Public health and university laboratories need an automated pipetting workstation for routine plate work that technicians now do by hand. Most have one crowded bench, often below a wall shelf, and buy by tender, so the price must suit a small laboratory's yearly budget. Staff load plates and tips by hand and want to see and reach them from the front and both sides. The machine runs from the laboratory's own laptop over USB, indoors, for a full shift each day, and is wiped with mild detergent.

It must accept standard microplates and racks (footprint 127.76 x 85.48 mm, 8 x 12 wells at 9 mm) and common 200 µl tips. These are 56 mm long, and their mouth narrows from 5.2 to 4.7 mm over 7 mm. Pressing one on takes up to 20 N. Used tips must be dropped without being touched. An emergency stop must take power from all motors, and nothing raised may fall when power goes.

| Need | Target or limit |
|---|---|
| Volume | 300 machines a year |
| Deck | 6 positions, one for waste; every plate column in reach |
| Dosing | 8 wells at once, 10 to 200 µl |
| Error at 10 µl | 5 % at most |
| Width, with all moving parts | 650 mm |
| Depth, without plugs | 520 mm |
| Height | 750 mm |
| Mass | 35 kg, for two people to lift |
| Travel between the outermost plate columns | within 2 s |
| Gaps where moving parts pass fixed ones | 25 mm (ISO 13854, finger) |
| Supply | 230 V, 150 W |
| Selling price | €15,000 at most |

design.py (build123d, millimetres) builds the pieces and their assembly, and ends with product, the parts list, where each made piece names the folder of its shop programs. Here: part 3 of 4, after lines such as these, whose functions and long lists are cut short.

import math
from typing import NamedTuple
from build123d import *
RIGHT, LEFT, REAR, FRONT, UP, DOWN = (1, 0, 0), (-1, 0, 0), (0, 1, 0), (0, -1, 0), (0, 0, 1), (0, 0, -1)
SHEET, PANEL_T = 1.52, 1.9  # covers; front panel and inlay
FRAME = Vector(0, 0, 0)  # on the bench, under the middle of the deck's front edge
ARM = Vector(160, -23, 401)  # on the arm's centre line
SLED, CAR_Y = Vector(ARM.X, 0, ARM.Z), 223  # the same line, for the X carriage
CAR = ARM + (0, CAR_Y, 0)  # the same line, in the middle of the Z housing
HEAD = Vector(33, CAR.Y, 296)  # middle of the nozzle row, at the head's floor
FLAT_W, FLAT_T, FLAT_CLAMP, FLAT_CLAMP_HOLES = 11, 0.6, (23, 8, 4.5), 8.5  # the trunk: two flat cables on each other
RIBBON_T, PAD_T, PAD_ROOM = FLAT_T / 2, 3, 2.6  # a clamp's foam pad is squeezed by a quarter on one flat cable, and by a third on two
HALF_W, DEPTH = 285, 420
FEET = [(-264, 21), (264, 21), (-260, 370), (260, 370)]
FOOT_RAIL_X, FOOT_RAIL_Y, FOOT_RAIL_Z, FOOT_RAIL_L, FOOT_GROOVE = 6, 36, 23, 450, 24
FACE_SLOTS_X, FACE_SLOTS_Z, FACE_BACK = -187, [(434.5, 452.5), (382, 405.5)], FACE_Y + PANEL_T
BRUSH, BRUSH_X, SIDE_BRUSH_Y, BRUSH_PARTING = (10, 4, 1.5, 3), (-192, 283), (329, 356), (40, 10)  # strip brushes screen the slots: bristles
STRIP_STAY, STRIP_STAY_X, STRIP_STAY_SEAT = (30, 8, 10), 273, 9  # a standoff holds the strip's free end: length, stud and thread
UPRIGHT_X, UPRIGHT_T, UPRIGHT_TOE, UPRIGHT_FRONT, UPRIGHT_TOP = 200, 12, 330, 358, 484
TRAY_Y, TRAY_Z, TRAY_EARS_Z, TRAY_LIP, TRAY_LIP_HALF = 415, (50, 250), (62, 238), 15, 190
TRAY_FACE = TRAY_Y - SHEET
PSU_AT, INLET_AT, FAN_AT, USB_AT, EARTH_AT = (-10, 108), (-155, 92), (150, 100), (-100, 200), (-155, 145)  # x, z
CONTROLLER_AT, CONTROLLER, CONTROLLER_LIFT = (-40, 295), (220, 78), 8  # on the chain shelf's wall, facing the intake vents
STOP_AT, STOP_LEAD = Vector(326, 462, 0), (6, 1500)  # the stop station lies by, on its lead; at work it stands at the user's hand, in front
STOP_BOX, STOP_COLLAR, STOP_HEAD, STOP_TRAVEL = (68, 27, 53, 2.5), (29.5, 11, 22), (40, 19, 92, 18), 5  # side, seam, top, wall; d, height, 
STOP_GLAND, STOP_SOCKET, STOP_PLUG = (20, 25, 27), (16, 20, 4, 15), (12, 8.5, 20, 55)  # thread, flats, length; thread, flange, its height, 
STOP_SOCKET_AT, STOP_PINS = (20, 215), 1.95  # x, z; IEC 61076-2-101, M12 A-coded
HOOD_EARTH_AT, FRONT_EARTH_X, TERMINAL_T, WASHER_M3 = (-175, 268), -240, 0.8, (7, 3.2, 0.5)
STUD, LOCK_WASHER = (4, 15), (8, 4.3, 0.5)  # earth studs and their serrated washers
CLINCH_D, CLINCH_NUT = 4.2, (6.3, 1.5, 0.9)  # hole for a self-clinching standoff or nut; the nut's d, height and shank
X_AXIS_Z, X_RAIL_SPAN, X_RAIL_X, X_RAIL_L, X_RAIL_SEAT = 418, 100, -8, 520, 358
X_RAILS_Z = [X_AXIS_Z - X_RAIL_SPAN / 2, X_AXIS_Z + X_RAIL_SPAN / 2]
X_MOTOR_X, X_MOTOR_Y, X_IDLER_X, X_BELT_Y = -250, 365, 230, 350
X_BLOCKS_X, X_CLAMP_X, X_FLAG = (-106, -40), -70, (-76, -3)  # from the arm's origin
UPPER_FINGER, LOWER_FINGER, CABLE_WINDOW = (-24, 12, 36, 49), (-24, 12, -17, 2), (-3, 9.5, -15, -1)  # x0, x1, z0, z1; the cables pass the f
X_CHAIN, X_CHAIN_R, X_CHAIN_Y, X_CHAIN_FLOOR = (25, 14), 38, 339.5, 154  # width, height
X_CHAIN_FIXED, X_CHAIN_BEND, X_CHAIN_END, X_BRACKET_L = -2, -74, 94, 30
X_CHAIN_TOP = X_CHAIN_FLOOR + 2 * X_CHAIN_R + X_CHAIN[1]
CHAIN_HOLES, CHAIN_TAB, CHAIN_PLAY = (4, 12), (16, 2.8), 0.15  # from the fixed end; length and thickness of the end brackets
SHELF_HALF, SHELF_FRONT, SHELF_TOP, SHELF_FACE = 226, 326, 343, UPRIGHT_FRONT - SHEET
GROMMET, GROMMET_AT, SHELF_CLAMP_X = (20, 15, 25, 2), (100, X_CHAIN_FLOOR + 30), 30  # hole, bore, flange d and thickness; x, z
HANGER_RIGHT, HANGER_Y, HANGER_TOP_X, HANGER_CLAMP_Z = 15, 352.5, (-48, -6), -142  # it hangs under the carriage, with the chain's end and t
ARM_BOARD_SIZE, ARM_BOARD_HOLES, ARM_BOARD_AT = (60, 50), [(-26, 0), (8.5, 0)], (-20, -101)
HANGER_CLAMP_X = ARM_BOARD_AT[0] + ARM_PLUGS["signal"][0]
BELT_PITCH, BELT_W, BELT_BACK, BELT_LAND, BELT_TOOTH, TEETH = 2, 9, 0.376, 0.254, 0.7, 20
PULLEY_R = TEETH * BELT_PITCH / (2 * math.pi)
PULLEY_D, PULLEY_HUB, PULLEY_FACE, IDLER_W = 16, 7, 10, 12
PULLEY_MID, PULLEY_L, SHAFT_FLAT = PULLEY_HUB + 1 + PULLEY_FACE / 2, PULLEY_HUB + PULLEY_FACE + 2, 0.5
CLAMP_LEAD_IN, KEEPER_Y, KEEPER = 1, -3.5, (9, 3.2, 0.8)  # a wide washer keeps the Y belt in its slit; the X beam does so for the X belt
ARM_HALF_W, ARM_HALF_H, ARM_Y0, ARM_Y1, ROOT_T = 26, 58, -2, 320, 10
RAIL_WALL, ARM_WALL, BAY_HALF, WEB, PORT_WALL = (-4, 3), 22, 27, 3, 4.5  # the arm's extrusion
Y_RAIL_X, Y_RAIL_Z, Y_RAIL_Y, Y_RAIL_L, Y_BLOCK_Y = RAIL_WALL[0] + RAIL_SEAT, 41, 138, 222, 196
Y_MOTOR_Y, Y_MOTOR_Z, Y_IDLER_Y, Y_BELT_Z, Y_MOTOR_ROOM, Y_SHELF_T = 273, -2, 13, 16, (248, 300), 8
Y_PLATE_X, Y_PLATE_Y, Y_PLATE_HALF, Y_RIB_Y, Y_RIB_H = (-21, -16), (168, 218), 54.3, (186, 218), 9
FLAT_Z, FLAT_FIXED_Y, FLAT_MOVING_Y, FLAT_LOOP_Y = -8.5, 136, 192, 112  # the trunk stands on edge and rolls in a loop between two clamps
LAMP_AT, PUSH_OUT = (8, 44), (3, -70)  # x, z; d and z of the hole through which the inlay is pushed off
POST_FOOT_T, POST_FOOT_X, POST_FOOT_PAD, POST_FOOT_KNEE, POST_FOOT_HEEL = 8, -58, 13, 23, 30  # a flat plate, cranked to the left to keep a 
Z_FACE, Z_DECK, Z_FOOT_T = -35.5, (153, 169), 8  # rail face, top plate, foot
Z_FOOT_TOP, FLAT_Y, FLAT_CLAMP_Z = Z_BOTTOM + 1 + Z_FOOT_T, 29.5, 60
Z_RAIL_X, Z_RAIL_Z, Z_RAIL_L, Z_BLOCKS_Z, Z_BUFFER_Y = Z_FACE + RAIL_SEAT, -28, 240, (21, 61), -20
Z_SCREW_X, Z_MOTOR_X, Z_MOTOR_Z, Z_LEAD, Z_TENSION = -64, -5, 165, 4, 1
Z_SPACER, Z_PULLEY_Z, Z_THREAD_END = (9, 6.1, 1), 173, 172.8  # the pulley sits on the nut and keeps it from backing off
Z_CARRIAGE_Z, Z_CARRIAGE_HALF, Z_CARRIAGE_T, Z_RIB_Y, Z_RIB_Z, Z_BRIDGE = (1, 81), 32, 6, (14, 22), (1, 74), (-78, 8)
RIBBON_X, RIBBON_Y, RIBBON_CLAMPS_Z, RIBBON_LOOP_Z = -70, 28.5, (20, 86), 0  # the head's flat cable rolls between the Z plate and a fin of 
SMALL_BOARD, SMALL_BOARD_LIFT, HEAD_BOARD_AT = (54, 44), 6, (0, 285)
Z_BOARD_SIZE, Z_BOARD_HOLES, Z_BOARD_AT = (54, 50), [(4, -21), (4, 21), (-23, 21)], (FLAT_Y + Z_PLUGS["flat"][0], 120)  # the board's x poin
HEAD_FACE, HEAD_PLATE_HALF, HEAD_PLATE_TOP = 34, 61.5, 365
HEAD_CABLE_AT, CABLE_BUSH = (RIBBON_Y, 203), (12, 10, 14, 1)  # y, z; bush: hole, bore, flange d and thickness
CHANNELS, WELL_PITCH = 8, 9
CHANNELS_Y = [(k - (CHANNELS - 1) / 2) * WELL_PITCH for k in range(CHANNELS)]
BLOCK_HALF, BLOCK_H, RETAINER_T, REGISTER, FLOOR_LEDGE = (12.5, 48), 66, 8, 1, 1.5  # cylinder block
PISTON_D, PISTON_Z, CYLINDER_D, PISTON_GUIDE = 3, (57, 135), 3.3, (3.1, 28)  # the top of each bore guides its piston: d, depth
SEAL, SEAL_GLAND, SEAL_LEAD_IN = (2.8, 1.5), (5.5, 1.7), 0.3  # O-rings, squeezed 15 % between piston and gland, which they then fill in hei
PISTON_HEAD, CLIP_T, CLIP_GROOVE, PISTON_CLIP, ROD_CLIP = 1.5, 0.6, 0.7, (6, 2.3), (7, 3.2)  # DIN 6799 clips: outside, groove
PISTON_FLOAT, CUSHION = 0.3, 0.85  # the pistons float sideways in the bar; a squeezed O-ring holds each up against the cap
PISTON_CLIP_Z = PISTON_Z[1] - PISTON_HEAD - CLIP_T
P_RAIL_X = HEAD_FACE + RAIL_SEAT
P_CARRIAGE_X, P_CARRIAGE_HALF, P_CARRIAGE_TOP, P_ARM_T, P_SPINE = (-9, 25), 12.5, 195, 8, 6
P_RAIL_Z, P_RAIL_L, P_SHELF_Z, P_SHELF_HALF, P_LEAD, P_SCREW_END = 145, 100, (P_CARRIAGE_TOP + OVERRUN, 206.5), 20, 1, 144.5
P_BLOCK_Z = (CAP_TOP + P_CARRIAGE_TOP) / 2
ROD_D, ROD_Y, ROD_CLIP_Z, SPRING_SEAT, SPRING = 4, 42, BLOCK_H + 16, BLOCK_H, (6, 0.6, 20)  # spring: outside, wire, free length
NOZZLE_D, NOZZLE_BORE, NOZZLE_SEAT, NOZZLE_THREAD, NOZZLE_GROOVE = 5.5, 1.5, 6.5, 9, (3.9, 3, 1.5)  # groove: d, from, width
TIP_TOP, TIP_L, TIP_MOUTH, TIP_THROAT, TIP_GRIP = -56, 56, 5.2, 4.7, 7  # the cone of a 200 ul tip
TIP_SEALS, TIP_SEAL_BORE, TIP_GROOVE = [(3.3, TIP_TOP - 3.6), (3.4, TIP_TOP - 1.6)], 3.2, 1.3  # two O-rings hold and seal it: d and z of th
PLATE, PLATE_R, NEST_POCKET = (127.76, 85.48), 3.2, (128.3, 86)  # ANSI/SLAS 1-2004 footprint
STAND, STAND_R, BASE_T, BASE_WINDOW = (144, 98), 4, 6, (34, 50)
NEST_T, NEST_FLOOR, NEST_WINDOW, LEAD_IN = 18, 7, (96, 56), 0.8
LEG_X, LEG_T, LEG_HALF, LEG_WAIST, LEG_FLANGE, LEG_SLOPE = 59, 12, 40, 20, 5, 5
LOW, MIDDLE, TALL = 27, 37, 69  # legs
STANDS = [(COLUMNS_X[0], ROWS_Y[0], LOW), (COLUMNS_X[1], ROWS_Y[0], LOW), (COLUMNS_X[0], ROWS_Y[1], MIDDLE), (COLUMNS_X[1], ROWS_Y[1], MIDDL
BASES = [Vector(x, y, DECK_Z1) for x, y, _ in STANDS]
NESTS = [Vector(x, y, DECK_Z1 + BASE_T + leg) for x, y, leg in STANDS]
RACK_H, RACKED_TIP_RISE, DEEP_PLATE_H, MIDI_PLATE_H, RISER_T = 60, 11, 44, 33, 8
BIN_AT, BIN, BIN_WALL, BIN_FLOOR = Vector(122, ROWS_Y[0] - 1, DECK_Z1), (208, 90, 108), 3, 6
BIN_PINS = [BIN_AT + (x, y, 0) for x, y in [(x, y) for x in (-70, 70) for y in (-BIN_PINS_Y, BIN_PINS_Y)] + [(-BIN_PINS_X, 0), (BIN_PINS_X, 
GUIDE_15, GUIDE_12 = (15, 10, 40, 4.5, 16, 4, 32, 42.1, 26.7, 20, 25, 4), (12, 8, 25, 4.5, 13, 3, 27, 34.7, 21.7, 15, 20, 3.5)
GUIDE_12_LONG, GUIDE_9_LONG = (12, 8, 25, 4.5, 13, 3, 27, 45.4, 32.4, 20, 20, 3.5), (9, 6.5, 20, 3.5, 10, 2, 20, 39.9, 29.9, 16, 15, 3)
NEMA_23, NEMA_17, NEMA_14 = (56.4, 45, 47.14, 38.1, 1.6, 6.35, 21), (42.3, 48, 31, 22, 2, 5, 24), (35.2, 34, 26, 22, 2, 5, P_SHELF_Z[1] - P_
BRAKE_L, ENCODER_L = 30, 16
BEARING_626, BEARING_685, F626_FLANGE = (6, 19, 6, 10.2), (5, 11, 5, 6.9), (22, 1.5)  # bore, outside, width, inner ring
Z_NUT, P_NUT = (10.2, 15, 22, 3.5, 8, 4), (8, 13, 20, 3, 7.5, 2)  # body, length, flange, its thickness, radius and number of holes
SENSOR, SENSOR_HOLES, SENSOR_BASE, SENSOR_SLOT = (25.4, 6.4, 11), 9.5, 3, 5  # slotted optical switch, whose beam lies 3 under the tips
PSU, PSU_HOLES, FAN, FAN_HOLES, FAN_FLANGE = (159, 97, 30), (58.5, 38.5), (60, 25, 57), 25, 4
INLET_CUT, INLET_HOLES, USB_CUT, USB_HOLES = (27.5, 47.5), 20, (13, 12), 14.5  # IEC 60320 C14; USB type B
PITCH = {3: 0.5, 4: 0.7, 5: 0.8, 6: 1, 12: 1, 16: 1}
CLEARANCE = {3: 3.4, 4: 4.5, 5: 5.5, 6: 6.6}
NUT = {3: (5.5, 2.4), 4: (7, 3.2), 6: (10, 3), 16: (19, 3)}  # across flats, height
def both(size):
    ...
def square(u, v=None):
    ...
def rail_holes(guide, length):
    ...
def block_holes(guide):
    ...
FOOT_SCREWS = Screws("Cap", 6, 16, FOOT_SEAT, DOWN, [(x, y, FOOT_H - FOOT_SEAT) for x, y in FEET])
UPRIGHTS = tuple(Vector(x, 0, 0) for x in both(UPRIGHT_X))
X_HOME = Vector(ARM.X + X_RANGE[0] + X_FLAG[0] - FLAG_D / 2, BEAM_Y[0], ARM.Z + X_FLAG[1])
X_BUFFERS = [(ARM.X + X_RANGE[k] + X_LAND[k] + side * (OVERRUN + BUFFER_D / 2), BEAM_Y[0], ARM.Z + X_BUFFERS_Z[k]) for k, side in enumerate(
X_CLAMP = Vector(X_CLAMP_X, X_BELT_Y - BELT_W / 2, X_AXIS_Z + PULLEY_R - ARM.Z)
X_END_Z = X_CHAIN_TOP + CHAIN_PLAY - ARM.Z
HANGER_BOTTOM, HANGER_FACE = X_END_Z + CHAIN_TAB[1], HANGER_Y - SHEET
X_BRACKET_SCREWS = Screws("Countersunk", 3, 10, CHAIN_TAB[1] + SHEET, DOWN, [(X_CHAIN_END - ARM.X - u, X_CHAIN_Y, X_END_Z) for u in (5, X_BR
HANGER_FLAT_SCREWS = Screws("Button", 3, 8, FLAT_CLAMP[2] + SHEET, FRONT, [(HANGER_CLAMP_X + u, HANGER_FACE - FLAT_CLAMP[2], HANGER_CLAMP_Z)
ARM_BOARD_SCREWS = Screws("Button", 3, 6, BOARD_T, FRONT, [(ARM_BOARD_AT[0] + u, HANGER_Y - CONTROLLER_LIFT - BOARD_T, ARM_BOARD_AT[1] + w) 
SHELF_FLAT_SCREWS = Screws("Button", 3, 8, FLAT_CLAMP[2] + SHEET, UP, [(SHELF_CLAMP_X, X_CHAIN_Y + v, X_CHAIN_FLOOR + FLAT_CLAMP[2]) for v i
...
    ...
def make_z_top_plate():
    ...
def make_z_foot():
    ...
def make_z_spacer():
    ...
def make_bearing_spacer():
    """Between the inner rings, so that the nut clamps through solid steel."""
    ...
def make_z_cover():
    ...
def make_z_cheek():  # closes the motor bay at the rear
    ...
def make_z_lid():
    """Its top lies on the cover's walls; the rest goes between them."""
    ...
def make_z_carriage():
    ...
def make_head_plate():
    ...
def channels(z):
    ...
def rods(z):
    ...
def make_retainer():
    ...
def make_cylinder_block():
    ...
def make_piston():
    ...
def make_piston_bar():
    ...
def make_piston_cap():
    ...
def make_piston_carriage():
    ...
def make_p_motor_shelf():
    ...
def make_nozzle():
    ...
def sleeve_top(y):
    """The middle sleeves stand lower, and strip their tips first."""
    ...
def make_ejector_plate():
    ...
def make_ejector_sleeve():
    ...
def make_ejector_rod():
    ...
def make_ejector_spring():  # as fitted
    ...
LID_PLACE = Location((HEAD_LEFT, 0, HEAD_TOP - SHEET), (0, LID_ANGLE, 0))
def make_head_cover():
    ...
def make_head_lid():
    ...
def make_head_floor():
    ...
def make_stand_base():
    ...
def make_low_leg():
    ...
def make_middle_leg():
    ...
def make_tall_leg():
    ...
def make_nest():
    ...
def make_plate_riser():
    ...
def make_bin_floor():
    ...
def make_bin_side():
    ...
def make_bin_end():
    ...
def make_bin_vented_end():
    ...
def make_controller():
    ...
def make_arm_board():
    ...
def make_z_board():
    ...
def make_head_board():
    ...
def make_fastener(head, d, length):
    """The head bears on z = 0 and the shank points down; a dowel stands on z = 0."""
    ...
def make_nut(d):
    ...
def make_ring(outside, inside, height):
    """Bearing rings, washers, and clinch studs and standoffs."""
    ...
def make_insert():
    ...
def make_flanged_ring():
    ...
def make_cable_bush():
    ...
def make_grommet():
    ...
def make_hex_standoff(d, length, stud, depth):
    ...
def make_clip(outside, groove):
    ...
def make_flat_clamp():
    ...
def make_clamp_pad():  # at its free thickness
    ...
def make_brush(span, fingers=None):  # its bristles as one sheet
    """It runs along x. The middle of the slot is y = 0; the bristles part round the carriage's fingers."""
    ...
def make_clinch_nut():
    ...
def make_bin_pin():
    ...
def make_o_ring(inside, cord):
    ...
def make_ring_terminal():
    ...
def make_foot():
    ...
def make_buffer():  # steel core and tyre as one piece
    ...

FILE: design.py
# Bought: guides and drives

def rail_bar(guide, length, play, mode):
    half, height = guide[0] / 2 + play, guide[1]
    waist = half - 0.08 * guide[0]
    prism("X", mirrored([(half, -play), (half, 0.45 * height), (waist, 0.58 * height), (waist, 0.68 * height), (half, 0.8 * height), (half, height + play)]), both(length / 2), mode)


def make_rail(guide, length):
    with BuildPart() as rail:
        rail_bar(guide, length, 0, ADD)
        with Locations(*[(x, 0, guide[1]) for x in rail_holes(guide, length)]):
            CounterBoreHole(1.75, 3, guide[3])
    return rail.part


def make_guide_block(guide):
    top, gap, width, length, steel = guide[4:9]
    with BuildPart() as carriage:
        block(both(steel / 2), both(width / 2), (gap, top))
        block(both(length / 2), both(width / 2 - 0.3), (gap, top - 0.5))  # end caps with their wipers
        rail_bar(guide, length, 0.15, CUT)
        bore([(x, y, top) for x, y in block_holes(guide)], DOWN, 3, guide[11])
    return carriage.part


def make_stepper(frame, braked=False):
    """The flange lies on z = 0, the shaft points up, the socket toward -y."""
    side, length, holes, pilot, rise, shaft, _ = frame
    half, corners = side / 2, [(x, y, 0) for x, y in square(holes / 2)]
    with BuildPart() as motor:
        for cut, span in ((0.08 * side, (-8, 0)), (0.14 * side, (8 - length, -8)), (0.08 * side, (-length, 8 - length))):
            prism("Z", quartered([(half, half - cut), (half - cut, half)]), span)
        if frame is NEMA_23:
            pad("Z", both(half), both(half), (-5, 0), 4)
            for x, y in square(half):
                pocket("Z", about(x, 18.5), about(y, 18.5), (-length, -5), 4)
            bore(corners, DOWN, 5.1, 5)
        else:
            bore(corners, DOWN, 3, 4.5)
        ring(pilot, 0, (0, rise))
        bore([(0, 0, rise)], DOWN, shaft + 0.1, 12.2 + rise)
        block(both(8), (-half - 5, -half), (4 - length, 10 - length))
        if braked:
            prism("Z", quartered([(half, half - 4), (half - 4, half)]), (-length - 4, -length))
            ring(side - 2, 0, (-length - BRAKE_L, -length - 4))
            ring(side - 6, 0, (-length - BRAKE_L - ENCODER_L, -length - BRAKE_L))
            for z in (-length - BRAKE_L / 2, -length - BRAKE_L - ENCODER_L / 2):
                block(both(5), (-half - 5, 4 - half), about(z, 6))
    return motor.part


def make_stepper_shaft(frame):
    with BuildPart() as rotor:
        ring(frame[5], 0, (-12, frame[6]))
        if frame is not NEMA_14:  # whose shaft is the lead screw
            block((frame[5] / 2 - SHAFT_FLAT, frame[5]), both(frame[5]), (3, frame[6]), CUT)
    return rotor.part


def make_lead_screw():
    lower, (shoulder, top), end = Z_FOOT_TOP - BEARING_685[2], Z_DECK, Z_PULLEY_Z + PULLEY_L - 0.5
    with BuildPart() as screw:
        turned([(0, lower), (5, lower), (5, Z_FOOT_TOP + 0.5), (6.5, Z_FOOT_TOP + 0.5), (6.5, Z_FOOT_TOP + 2), (8, Z_FOOT_TOP + 3), (8, shoulder), (6, shoulder), (6, Z_THREAD_END), (5, Z_THREAD_END), (5, end), (0, end)])
        block((2.5 - SHAFT_FLAT, 5), both(5), (Z_PULLEY_Z + 1, end), CUT)
    return screw.part


def make_lead_nut(nut, d):
    """The flange stands on z = 0."""
    body, length, flange, thick, radius, count = nut
    with BuildPart() as part:
        turned([(d + 0.1, thick - length), (body, thick - length), (body, 0), (flange, 0), (flange, thick), (d + 0.1, thick)])
        with PolarLocations(radius, count, 90):
            Cylinder(CLEARANCE[3] / 2, thick, align=BASE, mode=CUT)
    return part.part


def pulley_teeth(bottom, hole):
    outside = PULLEY_R - BELT_LAND
    with BuildSketch(Plane.XY.offset(bottom)) as teeth:
        Circle(outside)
        Circle(hole / 2, mode=CUT)
        with PolarLocations(outside, TEETH):
            Polygon((0.3, 0.72), (-0.5, 0.54), (-0.75, 0.25), (-0.75, -0.25), (-0.5, -0.54), (0.3, -0.72), align=None, mode=CUT)
    extrude(teeth.sketch, amount=PULLEY_FACE)


def make_pulley(shaft):
    with BuildPart() as pulley:
        ring(PULLEY_D, shaft, (0, PULLEY_HUB + 1))
        pulley_teeth(PULLEY_HUB + 1, shaft)
        ring(PULLEY_D, shaft, (PULLEY_L - 1, PULLEY_L))
        for way in (RIGHT, REAR):
            bore([(0, 0, PULLEY_HUB / 2)], way, 3, PULLEY_D)
    return pulley.part


def make_idler():
    with BuildPart() as idler:
        pulley_teeth(-PULLEY_FACE / 2, 9)
        for side in both(1):
            ring(PULLEY_D, 9, sorted((side * PULLEY_FACE / 2, side * (IDLER_W / 2 - 0.3))))
    return idler.part


def make_idler_core():
    with BuildPart() as core:
        ring(8.9, 4.1, both(IDLER_W / 2))
    return core.part


def make_belt(centres):
    """Endless, round two like pulleys on the x axis."""
    def place(along, out):
        half = centres + math.pi * PULLEY_R
        far, along = divmod(along % (2 * half), half)
        angle = max(along - centres, 0) / PULLEY_R
        x, y = min(along, centres) + (PULLEY_R + out) * math.sin(angle), (PULLEY_R + out) * math.cos(angle)
        return (centres - x, -y) if far else (x, y)

    tooth = [(-0.65, 0), (-0.3, BELT_TOOTH - 0.05), (0.3, BELT_TOOTH - 0.05), (0.65, 0)]
    inside = [place(k * BELT_PITCH + u, -BELT_LAND - depth) for k in range(round(2 * centres / BELT_PITCH) + TEETH) for u, depth in tooth]
    with BuildLine() as back:
        r = PULLEY_R + BELT_BACK
        Line((0, r), (centres, r))
        ThreePointArc((centres, r), (centres + r, 0), (centres, -r))
        Line((centres, -r), (0, -r))
        ThreePointArc((0, -r), (-r, 0), (0, r))
    with BuildPart() as belt:
        extrude(Face(back.wire(), [Wire.make_polygon(inside)]).moved(Location((0, 0, -BELT_W / 2))), amount=BELT_W, dir=UP)
    return belt.part


def chain_band(runs, radius, width, height, mode):
    with BuildSketch(Plane.XZ) as band:
        Circle(radius + height / 2)
        Circle(radius - height / 2, mode=CUT)
        Rectangle(2 * radius, 4 * radius, align=(Align.MIN, Align.CENTER), mode=CUT)
        for z, length in zip(both(radius), runs):
            with Locations((0, z)):
                Rectangle(length, height, align=(Align.MIN, Align.CENTER))
    extrude(band.sketch, amount=width / 2, both=True, mode=mode)


def make_chain(size, radius, runs):
    """The bend is centred on the origin; the fixed end's bracket is screwed down."""
    (width, height), end, (length, thick) = size, runs[0], CHAIN_TAB
    with BuildPart() as chain:
        chain_band(runs, radius, width, height, ADD)
        chain_band(runs, radius, width - 4.5, height - 3.4, CUT)
        for x in range(4, runs[1] - 8, height + 2):  # between the links' cross bars
            block((x, x + height / 2), both(width / 2 - 2.25), about(radius, height), CUT)
        block((end - length, end), both(width / 2 - 2.25), about(-radius, height), CUT)
        block((end - length, end), both(width / 2), (-radius - height / 2, thick - radius - height / 2))
        bore([(end - u, 0, thick - radius - height / 2) for u in CHAIN_HOLES], DOWN, CLEARANCE[3], thick, 1.76)
    return chain.part


def make_x_chain_end():  # the bracket of the moving end; its pins in the last link are left out
    span, inside = (X_CHAIN_END - ARM.X - X_BRACKET_L, X_CHAIN_END - ARM.X), X_CHAIN[0] + 2 * CHAIN_PLAY
    with BuildPart() as bracket:
        block(span, about(X_CHAIN_Y, inside + 3), (X_END_Z - 8, X_END_Z + CHAIN_TAB[1]))
        block(span, about(X_CHAIN_Y, inside), (X_END_Z - 8, X_END_Z), CUT)
        clear(X_BRACKET_SCREWS)
    return bracket.part


# Bought: electrics

def make_home_switch():
    """The flag passes through the slot along y, or dips into it."""
    length, width, height = SENSOR
    with BuildPart() as switch:
        pad("Z", both(length / 2), both(width / 2), (0, SENSOR_BASE), 2)
        for side in both(1):
            block((side * SENSOR_SLOT / 2, side * 6.2), both(width / 2), (SENSOR_BASE, height))
        bore([(x, 0, 0) for x in both(SENSOR_HOLES)], UP, 3.2, SENSOR_BASE)
    return switch.part


PSU_TERMINALS = [(PSU[0] / 2 - 8.5, 7.75 - PSU[1] / 2 + 9.5 * k, PSU[2] - 10.5) for k in range(7)]  # L, N, earth, -V, -V, +V, +V


def make_power_supply():
    (length, width, height), step = PSU, PSU[0] / 2 - 17
    with BuildPart() as supply:
        block((-length / 2, step), both(width / 2), (0, height))
        block(both(length / 2), both(width / 2), (0, 1.5))
        block((step, length / 2 - 2), (PSU_TERMINALS[0][1] - 5.5, PSU_TERMINALS[-1][1] + 5.5), (0, height - 13))
        with Locations(*[(x - 1, y + side, height - 9) for x, y, _ in PSU_TERMINALS for side in both(4.75)]):
            Box(15, 1.5, 8)
        with facing(PSU_TERMINALS, DOWN):
            Cylinder(3.3, 2.5, align=BASE)
        with Locations((-8.5, 0, height)):
            with GridLocations(10, 1, 13, 1):
                Box(4, width - 20, 2, mode=CUT)  # vents
        bore([(x, y, 0) for x, y in square(*PSU_HOLES)], UP, 3, 3)
    return supply.part


INLET_TABS = [(-7, -15.5, -32), (7, -15.5, -32), (0, -11.5, -32), (-4, 17.5, -32), (4, 17.5, -32)]  # L, N, earth; switched L, N
ROCKER_AT, ROCKER_TILT = (0, 14, 2), 9


def make_inlet():
    with BuildPart() as inlet:
        with BuildSketch():
            RectangleRounded(31, INLET_CUT[1] + 4, 2)
            with Locations(*[(x, 0) for x in both(INLET_HOLES)]):
                Circle(5)
            make_hull()
        extrude(amount=3)
        pad("Z", both(INLET_CUT[0] / 2 - 0.2), both(INLET_CUT[1] / 2 - 0.2), (-24, 0), 2.3)
        prism("Z", mirrored([(12.3, -21.8), (12.3, -10.2), (7.3, -5.2)]), (-13.5, 3), CUT)  # IEC 60320 C14
        for x, y, z in INLET_TABS:
            block(about(x, 0.8), about(y, 4.8), (z, -24))
        for x, y, _ in INLET_TABS[:3]:
            block(about(x, 2), about(y, 4), (-14, 1.5))
        block(both(9.6), about(ROCKER_AT[1], 13), (-6, 3), CUT)
        block(both(3.5), (-3.7, -1.7), (1.5, 3), CUT)  # pull of the fuse drawer
        bore([(x, 0, 3) for x in both(INLET_HOLES)], DOWN, CLEARANCE[3], 3, 1.7)
    return inlet.part


def make_rocker():
    with BuildPart() as rocker:
        prism("Y", [(-8.8, 3.2), (0, 1.8), (8.8, 3.2), (8.2, -3), (-8.2, -3)], both(6.3))
    return rocker.part


def make_fan_frame():
    side, depth, duct = FAN
    with BuildPart() as frame:
        for z in (0, depth - FAN_FLANGE):
            pad("Z", both(side / 2), both(side / 2), (z, z + FAN_FLANGE), 4)
        ring(side - 0.4, 0, (0, depth))
        ring(duct, 0, (0, depth), CUT)
        ring(31, 0, (0, 3))
        with PolarLocations(22, 3, -90):
            Box(14, 3.8, 3, align=BASE)
        bore([(x, y, 0) for x, y in square(FAN_HOLES)], UP, 4.3, depth)
    return frame.part


def make_fan_rotor():
    with BuildPart() as rotor:
        ring(31, 0, (3.1, FAN[1] - 0.5))
        for k in range(7):
            with Locations(Rotation(0, 0, 360 * k / 7)):
                with Locations(Location((20, 0, 14), (50, 0, 0))):
                    Box(13, 20, 1)
    return rotor.part


def make_usb_socket():
    with BuildPart() as socket:
        pad("Z", both(USB_HOLES + 4.5), both(7), (-8, 0), 3)
        pad("Z", both(9), both(7), (-28, -8), 2)
        block(both(USB_CUT[0] / 2 - 0.3), both(USB_CUT[1] / 2 - 0.3), (0, SHEET))
        prism("Z", mirrored([(4.2, -3.9), (4.2, 2.2), (2.8, 3.9)]), (-7.5, SHEET), CUT)  # USB type B
        bore([(x, 0, 0) for x in both(USB_HOLES)], DOWN, 3, 6)
    return socket.part


def stop_shell(span, hollow):
    side, wall = STOP_BOX[0], STOP_BOX[3]
    pad("Z", both(side / 2), both(side / 2), span, 5)
    pocket("Z", both(side / 2 - wall), both(side / 2 - wall), hollow)


def make_stop_base():
    side, seam, _, wall = STOP_BOX
    with BuildPart() as base:
        stop_shell((0, seam), (wall, seam))
        bore([(-side / 2, 0, seam / 2)], RIGHT, STOP_GLAND[0], wall)
    return base.part


def make_stop_lid():
    side, seam, top, wall = STOP_BOX
    with BuildPart() as lid:
        stop_shell((seam, top), (seam, top - wall))
        fillet(lid.edges().group_by(Axis.Z)[-1], 2)
        bore([(0, 0, top)], DOWN, STOP_COLLAR[2], wall)
        bore([(x, y, top) for x, y in square(side / 2 - 6.5)], DOWN, 6, 1.5)  # the lid's screws
    return lid.part


def make_stop_collar():  # with its contact blocks
    (d, height, neck), (_, _, top, wall) = STOP_COLLAR, STOP_BOX
    with BuildPart() as collar:
        turned([(0, 10), (d, 10), (d, top - wall), (neck, top - wall), (neck, top), (d, top), (d, top + height), (0, top + height)])
        bore([(0, 0, top + height)], DOWN, STOP_HEAD[3] + 0.3, height + STOP_TRAVEL)
    return collar.part


def make_stop_head():
    d, height, top, stem = STOP_HEAD
    with BuildPart() as head:
        turned([(0, STOP_BOX[2]), (stem, STOP_BOX[2]), (stem, top - height), (d, top - height), (d, top), (0, top)])
        fillet(head.edges().filter_by(GeomType.CIRCLE).sort_by(Axis.Z)[-1], height / 2)
    return head.part


def make_stop_gland():  # body, seal and nuts as one piece
    d, flats, length = STOP_GLAND
    with BuildPart() as gland:
        turned([(0, -9), (d, -9), (d, length - 10), (flats - 1, length - 10), (flats - 1, length), (0, length)])
        fillet(gland.edges().filter_by(GeomType.CIRCLE).sort_by(Axis.Z)[-1], 6)
        for span in ((0, 6.5), (7.5, length - 10)):
            hexagon(flats, span)
        ring(STOP_LEAD[0], 0, (-9, length), CUT)
    return gland.part


STOP_TABS = [(x, y, -STOP_SOCKET[3] - 4) for x, y in square(STOP_PINS)]


def make_stop_socket():  # its insert is left out
    d, flange, height, tail = STOP_SOCKET
    with BuildPart() as socket:
        turned([(0, -tail), (d, -tail), (d, 0), (flange, 0), (flange, height), (0, height)])
        bore([(0, 0, height)], DOWN, STOP_PLUG[0], STOP_PLUG[1] + 0.5)
        with Locations(*STOP_TABS):
            Cylinder(0.7, 4, align=BASE)
    return socket.part


def make_stop_plug():  # its pins are left out
    d, reach, grip, length = STOP_PLUG
    with BuildPart() as plug:
        turned([(0, 0), (8.7, 0), (8.7, -reach), (d, -reach), (d, 0), (grip, 0), (grip, 5.5), (grip - 1, 5.5), (grip - 1, length - reach - 10), (grip - 4, length - reach), (0, length - reach)])
    return plug.part


def make_led():
    with BuildPart() as led:
        turned([(0, 0), (5.8, 0), (5.8, 1), (5, 1), (5, 8.6), (0, 8.6)])
        fillet(led.edges().filter_by(GeomType.CIRCLE).sort_by(Axis.Z)[-1], 2.4)
        for x in both(1.27):
            block(about(x, 0.5), both(0.25), (-4, 0))
    return led.part


# Bought: tips and labware, to ANSI/SLAS 1-2004 and 4-2004

def make_tip():
    with BuildPart() as tip:
        turned([(TIP_MOUTH, 0), (TIP_THROAT, -TIP_GRIP), (4.3, -16), (0.5, -TIP_L), (1.1, -TIP_L), (5.3, -16), (5.5, -RACKED_TIP_RISE), (6.6, -RACKED_TIP_RISE), (7, 0)])
    return tip.part


def wells():
    return GridLocations(WELL_PITCH, WELL_PITCH, 12, CHANNELS)


def make_tip_rack():
    x, y = PLATE[0] / 2, PLATE[1] / 2
    with BuildPart() as rack:
        pad("Z", both(x), both(y), (0, 3), PLATE_R)
        pad("Z", both(x - 1), both(y - 1), (3, RACK_H), PLATE_R)
        pocket("Z", both(x - 2.5), both(y - 2.5), (0, RACK_H - 2), 2)
        pocket("Z", both(6 * WELL_PITCH + 0.2), both(4 * WELL_PITCH + 0.2), (0, RACK_H), 1)
    return rack.part


def make_racked_tips():  # 96 tips in their wafer as one piece
    with BuildPart() as tips:
        pad("Z", both(6 * WELL_PITCH + 2), both(4 * WELL_PITCH + 2), (0, 0.8), 2)
        block(both(6 * WELL_PITCH), both(4 * WELL_PITCH), (-1.5, 0))
        with wells():
            Cylinder(3.5, RACKED_TIP_RISE, align=BASE)
            Cone(0.55, 2.75, TIP_L - RACKED_TIP_RISE, align=(Align.CENTER, Align.CENTER, Align.MAX))
            Cylinder(TIP_MOUTH / 2, RACKED_TIP_RISE, align=BASE, mode=CUT)
    return tips.part


def make_well_plate(height, square_wells):
    x, y = PLATE[0] / 2, PLATE[1] / 2
    with BuildPart() as plate:
        pad("Z", both(x), both(y), (0, 3), PLATE_R)
        pad("Z", both(x - 1), both(y - 1), (3, height), PLATE_R)
        pocket("Z", both(x - 2.2), both(y - 2.2), (0, height - 1.5), 2)
        block(both(6 * WELL_PITCH + 0.5), both(4 * WELL_PITCH + 0.5), (1, height))
        with BuildSketch(Plane.XY.offset(height)):
            with wells():
                Rectangle(8.2, 8.2) if square_wells else Circle(4.1)
        extrude(amount=2.5 - height, mode=CUT)
    return plate.part


# Places

def at(origin, z=UP, x=None):
    return Plane(origin=origin, z_dir=z, x_dir=x or (RIGHT if abs(Vector(z).X) < 0.5 else REAR)).location


def fastener_places(piece):
    return [at(point, Vector(group.way) * (-1 if group.head == "Dowel" else 1)) for group in FASTENINGS if group.piece == piece for point in group.points(FRAME)]


def copies(*groups):
    """The names of these screws or dowels in the assembly."""
    names = []
    for group in groups:
        earlier = FASTENINGS[:[other is group for other in FASTENINGS].index(True)]
        first = sum(len(other.points(FRAME)) for other in earlier if other.piece == group.piece)
        names += [f"{group.piece}-{first + k + 1}" for k in range(len(group.points(FRAME)))]
    return names


def named(piece, *numbers):
    return [f"{piece}-{number}" for number in numbers]


def one(*pieces):
    return [f"{piece}-1" for piece in pieces]


X_MOTOR, X_IDLER = at((X_MOTOR_X, X_MOTOR_Y, X_AXIS_Z), FRONT), at((X_IDLER_X, X_BELT_Y, X_AXIS_Z), FRONT)
Y_MOTOR, Y_IDLER = at(ARM + (0, Y_MOTOR_Y, Y_MOTOR_Z), UP, LEFT), at(ARM + (0, Y_IDLER_Y, Y_BELT_Z), UP, FRONT)
Z_MOTOR, P_MOTOR = at(CAR + (Z_MOTOR_X, 0, Z_MOTOR_Z)), at(HEAD + (0, 0, P_SHELF_Z[1]), DOWN)
Z_SCREW = Location(CAR + (Z_SCREW_X, 0, 0), (0, 0, 180 / TEETH))  # half a tooth, to mesh with the belt
PULLEYS = [X_MOTOR * Pos(Z=X_MOTOR_Y - X_BELT_Y - PULLEY_MID), Y_MOTOR * Pos(Z=Y_BELT_Z - Y_MOTOR_Z - PULLEY_MID), Z_MOTOR * Pos(Z=Z_PULLEY_Z - Z_MOTOR_Z), Z_SCREW * Pos(Z=Z_PULLEY_Z)]
SHAFTS, SET_SCREW_L = [NEMA_23[5], NEMA_17[5], NEMA_17[5], 5], 5
SET_SCREWS = [place * at(Vector(way) * (shaft / 2 - flat + SET_SCREW_L) + (0, 0, PULLEY_HUB / 2), way) for place, shaft in zip(PULLEYS, SHAFTS) for way, flat in ((RIGHT, SHAFT_FLAT), (REAR, 0))]
BEARINGS = [Z_SCREW * Pos(Z=Z_DECK[0]), Z_SCREW * Pos(Z=Z_DECK[1]) * Rot(X=180)]
FOOT_BEARING = Z_SCREW * Pos(Z=Z_FOOT_TOP - BEARING_685[2])
HOME_SWITCHES = [at(X_HOME, FRONT, UP), at(ARM + Y_HOME, FRONT, UP), at(CAR + Z_HOME, LEFT), at(HEAD + P_HOME, LEFT)]

SUPPLY, INLET, FAN_PLACE = at((PSU_AT[0], TRAY_FACE, PSU_AT[1]), FRONT, LEFT), at((INLET_AT[0], TRAY_Y, INLET_AT[1]), REAR, LEFT), at((FAN_AT[0], TRAY_FACE, FAN_AT[1]), FRONT)
USB, STOP_PORT = at((USB_AT[0], TRAY_FACE, USB_AT[1]), REAR, LEFT), at((STOP_SOCKET_AT[0], TRAY_Y, STOP_SOCKET_AT[1]), REAR)
STOP, STOP_ENTRY = at(STOP_AT), at(STOP_AT + (-STOP_BOX[0] / 2, 0, STOP_BOX[1] / 2), LEFT)
STUDS = [at((x, y, z), FRONT) for (x, z), y in ((EARTH_AT, TRAY_Y), (HOOD_EARTH_AT, DEPTH))]
EARTH_LAYERS = {"Lock washer": LOCK_WASHER[2], "Earth terminal": TERMINAL_T, "Earth nut": NUT[4][1]}
EARTH_BOND = ["Lock washer", "Earth terminal", "Lock washer", "Earth nut"]
EARTH_STACKS = [(STUDS[0], EARTH_BOND + ["Earth terminal"] + EARTH_BOND[1:]), (STUDS[1], EARTH_BOND), (at(mouths(FRONT_EARTH_SCREW)[0]), EARTH_BOND[:3])]  # the mains earth lies under a nut of its own
CONTROLLER_PLACE = at((CONTROLLER_AT[0], CONTROLLER_Y, CONTROLLER_AT[1]), REAR, LEFT)
TRUNK_CLAMPS = [at(ARM + (ARM_WALL, FLAT_FIXED_Y, FLAT_Z), LEFT, UP), at(ARM + (Y_PLATE_X[1], FLAT_MOVING_Y, FLAT_Z), RIGHT, UP), at(CAR + (Z_FACE, FLAT_Y, FLAT_CLAMP_Z), LEFT),
                at((SHELF_CLAMP_X, X_CHAIN_Y, X_CHAIN_FLOOR), UP, REAR), at(SLED + (HANGER_CLAMP_X, HANGER_FACE, HANGER_CLAMP_Z), FRONT)]
RIBBON_CLAMPS = [at(CAR + (x, RIBBON_Y, z), LEFT) for x, z in zip((Z_FACE, RIBBON_X), RIBBON_CLAMPS_Z)]
CLAMP_PADS = [place * Pos(Z=under) for places, under in ((TRUNK_CLAMPS, FLAT_T), (RIBBON_CLAMPS, RIBBON_T)) for place in places]
BRUSHES = [at((0, FACE_BACK + BRUSH[2] / 2, sum(z) / 2), way) for z in FACE_SLOTS_Z for way in (FRONT, REAR)]
SIDE_BRUSHES = [at((HALF_W - SHEET - BRUSH[2] / 2, 0, sum(z) / 2), way) for z in FACE_SLOTS_Z for way in (RIGHT, LEFT)]
ARM_BOARD = at(SLED + (ARM_BOARD_AT[0], HANGER_Y - CONTROLLER_LIFT, ARM_BOARD_AT[1]), FRONT)
CLINCHES = [at((p.X, y, p.Z), group.way) for group, y in ((CONTROLLER_SCREWS, SHELF_FACE), (ARM_BOARD_SCREWS, HANGER_Y)) for p in group.points(FRAME)]
Z_BOARD, HEAD_BOARD = at(CAR + (Z_FACE - SMALL_BOARD_LIFT, *Z_BOARD_AT), LEFT, FRONT), at(HEAD + (HEAD_FACE - SMALL_BOARD_LIFT, *HEAD_BOARD_AT), LEFT, FRONT)
LAMP = at(ARM + (LAMP_AT[0], ARM_Y0 + 1, LAMP_AT[1]), FRONT, UP)
X_CHAIN_AXIS = Vector(X_CHAIN_BEND, X_CHAIN_Y, (X_CHAIN_FLOOR + X_CHAIN_TOP) / 2)
X_CHAIN_RUNS = (X_CHAIN_FIXED - X_CHAIN_BEND, X_CHAIN_END - X_CHAIN_BEND)
SEATS = [nest + (0, 0, NEST_FLOOR) for nest in NESTS]
RACKS = SEATS[0], SEATS[2]


def earth_places(piece):
    return [place * Pos(Z=SHEET + sum(EARTH_LAYERS[under] for under in stack[:k])) * Rot(Z=90 * stack[:k].count("Earth terminal"))
            for place, stack in EARTH_STACKS for k, layer in enumerate(stack) if layer == piece]


def legs(height):
    return [Location(base + (x, 0, BASE_T)) for base, stand in zip(BASES, STANDS) if stand[2] == height for x in both(LEG_X)]


if __name__ == "__main__":
    fastener = {group.piece: make_fastener(group.head, group.d, group.length) for group in {group.piece: group for group in FASTENINGS}.values()}
    terminal, small_washer, clamp_pad = make_ring_terminal(), make_ring(*WASHER_M3), make_clamp_pad()
    slot_brush, side_brush, clinch_nut = make_brush(BRUSH_X, SLED.X + sum(UPPER_FINGER[:2]) / 2), make_brush(SIDE_BRUSH_Y), make_clinch_nut()
    upright, clamp, side = make_upright(), make_belt_clamp(), make_bin_side()
    piston, nozzle, sleeve, rod, spring = make_piston(), make_nozzle(), make_ejector_sleeve(), make_ejector_rod(), make_ejector_spring()
    base, low_leg, middle_leg, tall_leg, nest = make_stand_base(), make_low_leg(), make_middle_leg(), make_tall_leg(), make_nest()
    foot, washer, buffer, switch = make_foot(), make_ring(14.6, 6.4, 1), make_buffer(), make_home_switch()
    x_rail, x_block, y_rail, y_block = make_rail(GUIDE_15, X_RAIL_L), make_guide_block(GUIDE_15), make_rail(GUIDE_12, Y_RAIL_L), make_guide_block(GUIDE_12_LONG)
    z_block, small_block, shaft, pulley = make_guide_block(GUIDE_12), make_guide_block(GUIDE_9_LONG), make_stepper_shaft(NEMA_17), make_pulley(5)
    idler, core, set_screw, clip = make_idler(), make_idler_core(), make_fastener("Set", 3, SET_SCREW_L), make_clip(*ROD_CLIP)
    inner, outer = make_ring(BEARING_626[3], BEARING_626[0], BEARING_626[2]), make_flanged_ring()
    standoff, clinch, small_nut, nut = make_hex_standoff(3, SMALL_BOARD_LIFT, 6, SMALL_BOARD_LIFT - 0.8), make_ring(CLINCH_D, 3, CONTROLLER_LIFT), make_nut(3), make_nut(4)
    seal, nozzle_seal, tip_seal, tip = make_o_ring(*SEAL), make_o_ring(3.8, 1), make_o_ring(TIP_SEAL_BORE, 1), make_tip()
    piston_clip, insert, flat_clamp, bin_pin = make_clip(*PISTON_CLIP), make_insert(), make_flat_clamp(), make_bin_pin()
    stud, lock_washer = make_ring(STUD[0], 0, STUD[1]), make_ring(*LOCK_WASHER)
    rack, racked, deep_plate = make_tip_rack(), make_racked_tips(), make_well_plate(DEEP_PLATE_H, True)

    assembly = Compound(children=[
        Location(FRAME) * make_deck(),  # Deck-1
        *[Location((x, y, 0)) * foot for x, y in FEET],  # Rubber foot
        *[Location(point) * washer for point in FOOT_SCREWS.points()],  # Foot washer
        at((FOOT_RAIL_X, FOOT_RAIL_Y, FOOT_RAIL_Z), DOWN) * make_rail(GUIDE_9_LONG, FOOT_RAIL_L),  # Foot rail-1
        at((ARM.X + POST_FOOT_X, FOOT_RAIL_Y, FOOT_RAIL_Z), DOWN) * small_block,  # Foot block-1
        *[Location(point) * upright for point in UPRIGHTS],  # Upright
        Location(FRAME) * make_x_beam(),  # X beam-1
        *[at((X_RAIL_X, X_RAIL_SEAT, z), FRONT) * x_rail for z in X_RAILS_Z],  # X rail
        *[at((ARM.X + x, X_RAIL_SEAT, z), FRONT) * x_block for z in X_RAILS_Z for x in X_BLOCKS_X],  # X block
        X_MOTOR * make_stepper(NEMA_23),  # X motor-1
        X_MOTOR * make_stepper_shaft(NEMA_23),  # X motor shaft-1
        PULLEYS[0] * make_pulley(SHAFTS[0]),  # X pulley-1
        *[place * pulley for place in PULLEYS[1:]],  # Pulley
        *[place * set_screw for place in SET_SCREWS],  # Set screw
        *[place * idler for place in (X_IDLER, Y_IDLER)],  # Idler
        *[place * core for place in (X_IDLER, Y_IDLER)],  # Idler bearing
        Location(FRAME) * make_x_tension_block(),  # X tension block-1
        at((X_MOTOR_X, X_BELT_Y, X_AXIS_Z), FRONT) * make_belt(X_IDLER_X - X_MOTOR_X),  # X belt-1
        *[place * switch for place in HOME_SWITCHES],  # Home switch
        *[at(origin + point, way) * buffer for origin, points, way in ((FRAME, X_BUFFERS, FRONT), (ARM, Y_BUFFERS, LEFT), (CAR, Z_BUFFERS, LEFT)) for point in points],  # Buffer
        Location(FRAME) * make_chain_shelf(),  # Chain shelf-1
        at(X_CHAIN_AXIS) * make_chain(X_CHAIN, X_CHAIN_R, X_CHAIN_RUNS),  # X drag chain-1
        at((GROMMET_AT[0], UPRIGHT_FRONT, GROMMET_AT[1]), REAR) * make_grommet(),  # Grommet-1
        Location(FRAME) * make_front_panel(),  # Front panel-1
        Location(FRAME) * make_panel_band(),  # Panel band-1
        Location(FRAME) * make_band_leg(),  # Band leg-1
        Location(FRAME) * make_band_link(),  # Band link-1
        Location(FRAME) * make_panel_rib(),  # Panel rib-1
        Location(FRAME) * make_panel_sill(),  # Panel sill-1
        Location(FRAME) * make_panel_stiffener(),  # Panel stiffener-1
        at(STRIP_STAY_FOOT, FRONT, UP) * make_hex_standoff(STRIP_SCREW.d, *STRIP_STAY),  # Strip standoff-1
        *[place * slot_brush for place in BRUSHES],  # Slot brush
        *[place * side_brush for place in SIDE_BRUSHES],  # Side brush
        Location(FRAME) * make_rim(),  # Rim-1
        Location(FRAME) * make_rear_panel(),  # Rear panel-1
        Location(FRAME) * make_tray(),  # Tray-1
        SUPPLY * make_power_supply(),  # Power supply-1
        *[at(point, FRONT) * small_washer for point in PSU_SCREWS.points()],  # Washer M3
        INLET * make_inlet(),  # Mains inlet-1
        INLET * Location(ROCKER_AT, (0, -ROCKER_TILT, 0)) * make_rocker(),  # Mains rocker-1
        *[at(point, -Vector(group.way)) * small_nut for group in (INLET_SCREWS, X_CHAIN_SCREWS, X_BRACKET_SCREWS) for point in mouths(group, FRAME)],  # Nut M3
        *[at(point, -Vector(group.way)) * clinch_nut for group in (SHELF_FLAT_SCREWS, HANGER_FLAT_SCREWS) for point in mouths(group, FRAME)],  # Clinch nut
        FAN_PLACE * make_fan_frame(),  # Fan frame-1
        FAN_PLACE * make_fan_rotor(),  # Fan rotor-1
        *[at(point, FRONT) * nut for point in mouths(FAN_SCREWS)],  # Nut M4
        *[place * stud for place in STUDS],  # Earth stud
        *[place * lock_washer for place in earth_places("Lock washer")],  # Lock washer
        *[place * nut for place in earth_places("Earth nut")],  # Earth nut
        *[place * terminal for place in earth_places("Earth terminal")],  # Earth terminal
        USB * make_usb_socket(),  # USB socket-1
        STOP_PORT * make_stop_socket(),  # Stop socket-1
        STOP_PORT * Pos(Z=-SHEET - NUT[16][1]) * make_nut(16),  # Stop socket nut-1
        STOP_PORT * Pos(Z=STOP_SOCKET[2]) * make_stop_plug(),  # Stop plug-1
        STOP * make_stop_base(),  # Stop station base-1
        STOP * make_stop_lid(),  # Stop station lid-1
        STOP_ENTRY * make_stop_gland(),  # Stop station gland-1
        STOP * make_stop_collar(),  # Stop button body-1
        STOP * make_stop_head(),  # Stop button head-1
        *[place * clinch for place in CLINCHES],  # Clinch standoff
        CONTROLLER_PLACE * make_controller(),  # Controller board-1

        Location(SLED) * make_x_carriage(),  # X carriage-1
        *[place * clamp for place in (at(SLED + X_CLAMP, REAR), at(ARM + Y_CLAMP, UP, FRONT))],  # Belt clamp
        Location(SLED) * make_chain_hanger(),  # Chain hanger-1
        ARM_BOARD * make_arm_board(),  # Arm board-1
        Location(SLED) * make_x_chain_end(),  # X chain end-1
        Location(ARM) * make_arm_root(),  # Arm root-1
        Location(ARM) * make_arm_beam(),  # Arm beam-1
        Location(ARM) * make_arm_cover(),  # Arm cover-1
        *[at(ARM + (Y_RAIL_X, Y_RAIL_Y, z), LEFT) * y_rail for z in both(Y_RAIL_Z)],  # Y rail
        *[at(ARM + (Y_RAIL_X, Y_BLOCK_Y, z), LEFT) * y_block for z in both(Y_RAIL_Z)],  # Y block
        Location(ARM) * make_y_motor_shelf(),  # Y motor shelf-1
        Y_MOTOR * make_stepper(NEMA_17),  # Y motor-1
        Y_MOTOR * shaft,  # Y motor shaft-1
        Location(ARM) * make_y_tension_block(),  # Y tension block-1
        at(ARM + (0, Y_MOTOR_Y, Y_BELT_Z), UP, FRONT) * make_belt(Y_MOTOR_Y - Y_IDLER_Y),  # Y belt-1
        *[place * flat_clamp for place in TRUNK_CLAMPS + RIBBON_CLAMPS],  # Flat cable clamp
        *[place * clamp_pad for place in CLAMP_PADS],  # Clamp pad
        Location(ARM) * make_post(),  # Post-1
        Location(ARM) * make_status_window(),  # Status window-1
        Location(ARM) * make_post_inlay(),  # Post inlay-1
        LAMP * make_led(),  # Status lamp-1
        Location(ARM) * make_post_foot(),  # Post foot-1

        Location(ARM) * make_y_carriage(),  # Y carriage-1
        Location(ARM + mouths(KEEPER_SCREW)[0]) * make_ring(*KEEPER),  # Belt keeper-1
        Location(CAR) * make_z_plate(),  # Z plate-1
        at(CAR + (Z_RAIL_X, 0, Z_RAIL_Z), LEFT, UP) * make_rail(GUIDE_12, Z_RAIL_L),  # Z rail-1
        *[at(CAR + (Z_RAIL_X, 0, z), LEFT, UP) * z_block for z in Z_BLOCKS_Z],  # Z block
        Location(CAR) * make_z_top_plate(),  # Z top plate-1
        Location(CAR) * make_z_foot(),  # Z foot-1
        Z_SCREW * make_lead_screw(),  # Z lead screw-1
        at(CAR + (Z_SCREW_X, 0, Z_CARRIAGE_Z[1])) * make_lead_nut(Z_NUT, 8),  # Z nut-1
        *[place * inner for place in BEARINGS],  # Screw bearing inner ring
        *[place * outer for place in BEARINGS],  # Screw bearing outer ring
        FOOT_BEARING * make_ring(BEARING_685[3], BEARING_685[0], BEARING_685[2]),  # Foot bearing inner ring-1
        FOOT_BEARING * make_ring(BEARING_685[1], BEARING_685[3] + 0.1, BEARING_685[2]),  # Foot bearing outer ring-1
        Z_SCREW * Pos(Z=Z_DECK[0] + BEARING_626[2]) * make_bearing_spacer(),  # Bearing spacer-1
        Z_SCREW * Pos(Z=Z_DECK[1]) * make_z_spacer(),  # Z spacer-1
        Z_SCREW * Pos(Z=Z_DECK[1] + Z_SPACER[2]) * make_nut(6),  # Lock nut-1
        Z_MOTOR * make_stepper(NEMA_17, braked=True),  # Z motor-1
        Z_MOTOR * shaft,  # Z motor shaft-1
        at(CAR + (Z_MOTOR_X, 0, Z_PULLEY_Z + PULLEY_MID), UP, LEFT) * make_belt(Z_MOTOR_X - Z_SCREW_X),  # Z belt-1
        *[at(origin + point, LEFT) * standoff for origin, group in ((CAR, Z_BOARD_SCREWS), (HEAD, HEAD_BOARD_SCREWS)) for point in standoff_feet(group)],  # Hex standoff
        Z_BOARD * make_z_board(),  # Z board-1
        Location(CAR) * make_z_cover(),  # Z cover-1
        Location(CAR) * make_z_cheek(),  # Z cheek-1
        Location(CAR) * make_z_lid(),  # Z lid-1

        Location(CAR) * make_z_carriage(),  # Z carriage-1
        Location(HEAD) * make_head_plate(),  # Head plate-1
        at(HEAD + (HEAD_FACE, *HEAD_CABLE_AT), RIGHT) * make_cable_bush(),  # Cable bush-1
        Location(HEAD) * make_retainer(),  # Retainer-1
        Location(HEAD) * make_cylinder_block(),  # Cylinder block-1
        *[Location(HEAD + point) * insert for point in mouths(CYLINDER_SCREWS)],  # Insert
        *[Location(HEAD + point) * seal for point in channels(BLOCK_H - SEAL_GLAND[1] / 2)],  # Piston seal
        *[Location(HEAD + point) * nozzle for point in channels(0)],  # Nozzle
        *[Location(HEAD + point) * nozzle_seal for point in channels(NOZZLE_GROOVE[1] + NOZZLE_GROOVE[2] / 2)],  # Nozzle seal
        *[Location(HEAD + point) * tip_seal for _, z in TIP_SEALS for point in channels(z)],  # Tip seal
        *[Location(HEAD + point) * tip for point in channels(TIP_TOP)],  # Tip
        at(HEAD + (P_RAIL_X, 0, P_RAIL_Z), LEFT, UP) * make_rail(GUIDE_9_LONG, P_RAIL_L),  # P rail-1
        at(HEAD + (P_RAIL_X, 0, P_BLOCK_Z), LEFT, UP) * small_block,  # P block-1
        Location(HEAD) * make_piston_carriage(),  # Piston carriage-1
        Location(HEAD) * make_piston_bar(),  # Piston bar-1
        *[Location(HEAD + point) * piston for point in channels(PISTON_Z[0])],  # Piston
        *[Location(HEAD + point) * piston_clip for point in channels(PISTON_CLIP_Z)],  # Piston clip
        *[Location(HEAD + point) * nozzle_seal for point in channels(PISTON_CLIP_Z - CUSHION / 2)],  # Piston cushion
        Location(HEAD) * make_piston_cap(),  # Piston cap-1
        Location(HEAD) * make_p_motor_shelf(),  # P motor shelf-1
        P_MOTOR * make_stepper(NEMA_14),  # P motor-1
        P_MOTOR * make_stepper_shaft(NEMA_14),  # P lead screw-1
        Location(HEAD + (0, 0, P_CARRIAGE_TOP)) * make_lead_nut(P_NUT, NEMA_14[5]),  # P nut-1
        Location(HEAD) * make_ejector_plate(),  # Ejector plate-1
        *[Location(HEAD + (0, y, sleeve_top(y))) * sleeve for y in CHANNELS_Y],  # Ejector sleeve
        *[Location(HEAD + point) * rod for point in rods(0)],  # Ejector rod
        *[Location(HEAD + point) * spring for point in rods(SPRING_SEAT)],  # Ejector spring
        *[Location(HEAD + point) * clip for point in rods(ROD_CLIP_Z)],  # E-clip
        HEAD_BOARD * make_head_board(),  # Head board-1
        Location(HEAD) * make_head_floor(),  # Head floor-1
        Location(HEAD) * make_head_cover(),  # Head cover-1
        Location(HEAD) * LID_PLACE * make_head_lid(),  # Head lid-1

        *[Location(point) * base for point in BASES],  # Stand base
        *[place * low_leg for place in legs(LOW)],  # Low leg
        *[place * middle_leg for place in legs(MIDDLE)],  # Middle leg
        *[place * tall_leg for place in legs(TALL)],  # Tall leg
        *[Location(point) * nest for point in NESTS],  # Nest
        Location(SEATS[1]) * make_plate_riser(),  # Plate riser-1
        *[Location(point) * rack for point in RACKS],  # Tip rack
        *[Location(point + (0, 0, RACK_H)) * racked for point in RACKS],  # Racked tips
        Location(SEATS[1] + (0, 0, RISER_T)) * deep_plate,  # Deep-well plate-1
        Location(SEATS[3]) * deep_plate,  # Reagent plate-1
        Location(SEATS[4]) * make_well_plate(MIDI_PLATE_H, False),  # Sample plate-1
        *[Location(point) * bin_pin for point in BIN_PINS],  # Bin pin
        Location(BIN_AT) * make_bin_floor(),  # Bin floor-1
        *[Location(BIN_AT + (0, y, 0)) * side for y in both((BIN[1] - BIN_WALL) / 2)],  # Bin side
        Location(BIN_AT - ((BIN[0] - BIN_WALL) / 2, 0, 0)) * make_bin_end(),  # Bin end-1
        Location(BIN_AT + ((BIN[0] - BIN_WALL) / 2, 0, 0)) * make_bin_vented_end(),  # Bin vented end-1

        *[place * fastener["Button screw M3x4"] for place in fastener_places("Button screw M3x4")],  # Button screw M3x4
        *[place * fastener["Button screw M3x6"] for place in fastener_places("Button screw M3x6")],  # Button screw M3x6
        *[place * fastener["Button screw M3x8"] for place in fastener_places("Button screw M3x8")],  # Button screw M3x8
        *[place * fastener["Button screw M4x8"] for place in fastener_places("Button screw M4x8")],  # Button screw M4x8
        *[place * fastener["Button screw M4x10"] for place in fastener_places("Button screw M4x10")],  # Button screw M4x10
        *[place * fastener["Button screw M4x12"] for place in fastener_places("Button screw M4x12")],  # Button screw M4x12
        *[place * fastener["Button screw M4x20"] for place in fastener_places("Button screw M4x20")],  # Button screw M4x20
        *[place * fastener["Cap screw M3x6"] for place in fastener_places("Cap screw M3x6")],  # Cap screw M3x6
        *[place * fastener["Cap screw M3x8"] for place in fastener_places("Cap screw M3x8")],  # Cap screw M3x8
        *[place * fastener["Cap screw M3x10"] for place in fastener_places("Cap screw M3x10")],  # Cap screw M3x10
        *[place * fastener["Cap screw M3x12"] for place in fastener_places("Cap screw M3x12")],  # Cap screw M3x12
        *[place * fastener["Cap screw M3x16"] for place in fastener_places("Cap screw M3x16")],  # Cap screw M3x16
        *[place * fastener["Cap screw M4x12"] for place in fastener_places("Cap screw M4x12")],  # Cap screw M4x12
        *[place * fastener["Cap screw M4x16"] for place in fastener_places("Cap screw M4x16")],  # Cap screw M4x16
        *[place * fastener["Cap screw M4x20"] for place in fastener_places("Cap screw M4x20")],  # Cap screw M4x20
        *[place * fastener["Cap screw M5x12"] for place in fastener_places("Cap screw M5x12")],  # Cap screw M5x12
        *[place * fastener["Cap screw M5x20"] for place in fastener_places("Cap screw M5x20")],  # Cap screw M5x20
        *[place * fastener["Cap screw M6x16"] for place in fastener_places("Cap screw M6x16")],  # Cap screw M6x16

        *[place * fastener["Cap screw M6x20"] for place in fastener_places("Cap screw M6x20")],  # Cap screw M6x20
        *[place * fastener["Countersunk screw M3x10"] for place in fastener_places("Countersunk screw M3x10")],  # Countersunk screw M3x10
        *[place * fastener["Countersunk screw M4x12"] for place in fastener_places("Countersunk screw M4x12")],  # Countersunk screw M4x12
        *[place * fastener["Countersunk screw M4x16"] for place in fastener_places("Countersunk screw M4x16")],  # Countersunk screw M4x16
        *[place * fastener["Dowel 3x10"] for place in fastener_places("Dowel 3x10")],  # Dowel 3x10
        *[place * fastener["Dowel 3x12"] for place in fastener_places("Dowel 3x12")],  # Dowel 3x12
        *[place * fastener["Dowel 3x16"] for place in fastener_places("Dowel 3x16")],  # Dowel 3x16
        *[place * fastener["Dowel 4x10"] for place in fastener_places("Dowel 4x10")],  # Dowel 4x10
    ])

    def made(name, material="aluminium 6061-T6", finish="aluminium", **more):
        return {name: {"folder": name.lower().replace(" ", "_"), "material": material, "finish": finish, **more}}

    def bought(name, material, finish, grams, threads=(), **more):
        return {"bought": name, "material": material, "finish": finish, "grams": grams, **({"threads": list(threads)} if threads else {}), **more}

    def tapped(d, points, way, depth, male=False):
        return [{"male": male, "d": d, "pitch": PITCH[d], "from": list(point), "to": list(Vector(point) + Vector(way) * depth)} for point in points]

    def guide(rail, carriage, size, length, kind, grams):
        name = f"profile rail and carriage miniature {size[0]}, {kind[0]}, {length} long, {kind[1]} kN"
        return {rail: bought(name, "bearing steel", "steel", round(grams[0] * length)),
                carriage: bought(name, "bearing steel", "steel", grams[1], tapped(3, [(x, y, size[4]) for x, y in block_holes(size)], DOWN, size[11]))}

    def stepper(motor, rotor, name, frame, grams):
        holes = [] if frame is NEMA_23 else tapped(3, [(x, y, 0) for x, y in square(frame[2] / 2)], DOWN, 4.5)
        return {motor: bought(name, "steel", "black paint", grams[0], holes), rotor: bought(name, "steel", "steel", grams[1])}

    def timing_pulley(shaft):
        holes = [hole for way in (RIGHT, REAR) for hole in tapped(3, [Vector(way) * PULLEY_D / 2 + (0, 0, PULLEY_HUB / 2)], -Vector(way), (PULLEY_D - shaft) / 2)]
        return bought(f"timing pulley GT2, {TEETH} teeth, {BELT_W} mm belt, bore {shaft}", "aluminium 6061", "aluminium", 7, holes)

    def timing_belt(centres):
        length = round(2 * centres + TEETH * BELT_PITCH)
        return bought(f"timing belt round-tooth 2 mm, {BELT_W} wide, endless, {length} long", "rubber", "black rubber", round(length / 85), flexible=True)

    def brush(span):
        length = span[1] - span[0]
        return bought(f"flat strip brush, nylon bristles {BRUSH[0]} on a self-adhesive back {BRUSH[1]} x {BRUSH[2]}, {length} long", "PA6", "black plastic", round(length / 55, 1), flexible=True)

    SHEET_ALLOY, STAINLESS = "aluminium 5052-H32", "stainless steel 303"
    WHITE, BLACK, GREY, LIGHT_GREY = "#f2f2f2 paint", "#2b2b2d paint", "#b4b4b6 paint", "#c4c6cc paint"
    P_DRIVE, Z_DRIVE = f"lead screw stepper motor 14, 35 x 34, screw 5 x {P_LEAD}, {NEMA_14[6]:g} long, 0.18 N m, 1 A, with anti-backlash nut", "lead screw Tr8 x 4, 352 long, ends machined, with flanged nut"
    F626 = "flanged deep groove ball bearing F626-ZZ, 6 x 19 x 6, flange 22 x 1.5"
    IDLER, FOOT = f"idler pulley GT2, {TEETH} teeth, {BELT_W} mm belt, on two ball bearings, bore 4", "tapered rubber foot 38/32 x 20 with steel washer, for an M6 screw"
    MAINS, BLOWER = "IEC appliance inlet with switch and fuse, C14, 10 A, fuse T3.15 A, screwed", "axial fan 60 x 60 x 25, 24 V, 2 W, 38 m3/h"
    X_DRAG = "drag chain 10 x 20, R38, 360 long, with end brackets"
    BUTTON = f"emergency stop station 68 x 68, 40 mm head, 2 NC, twist to release, with M20 gland and a four-core lead {STOP_LEAD[1]} long"
    PORT = "circular connector M12 A-coded, 4 poles, 4 A, panel socket M16 with nut"

    pieces = {}
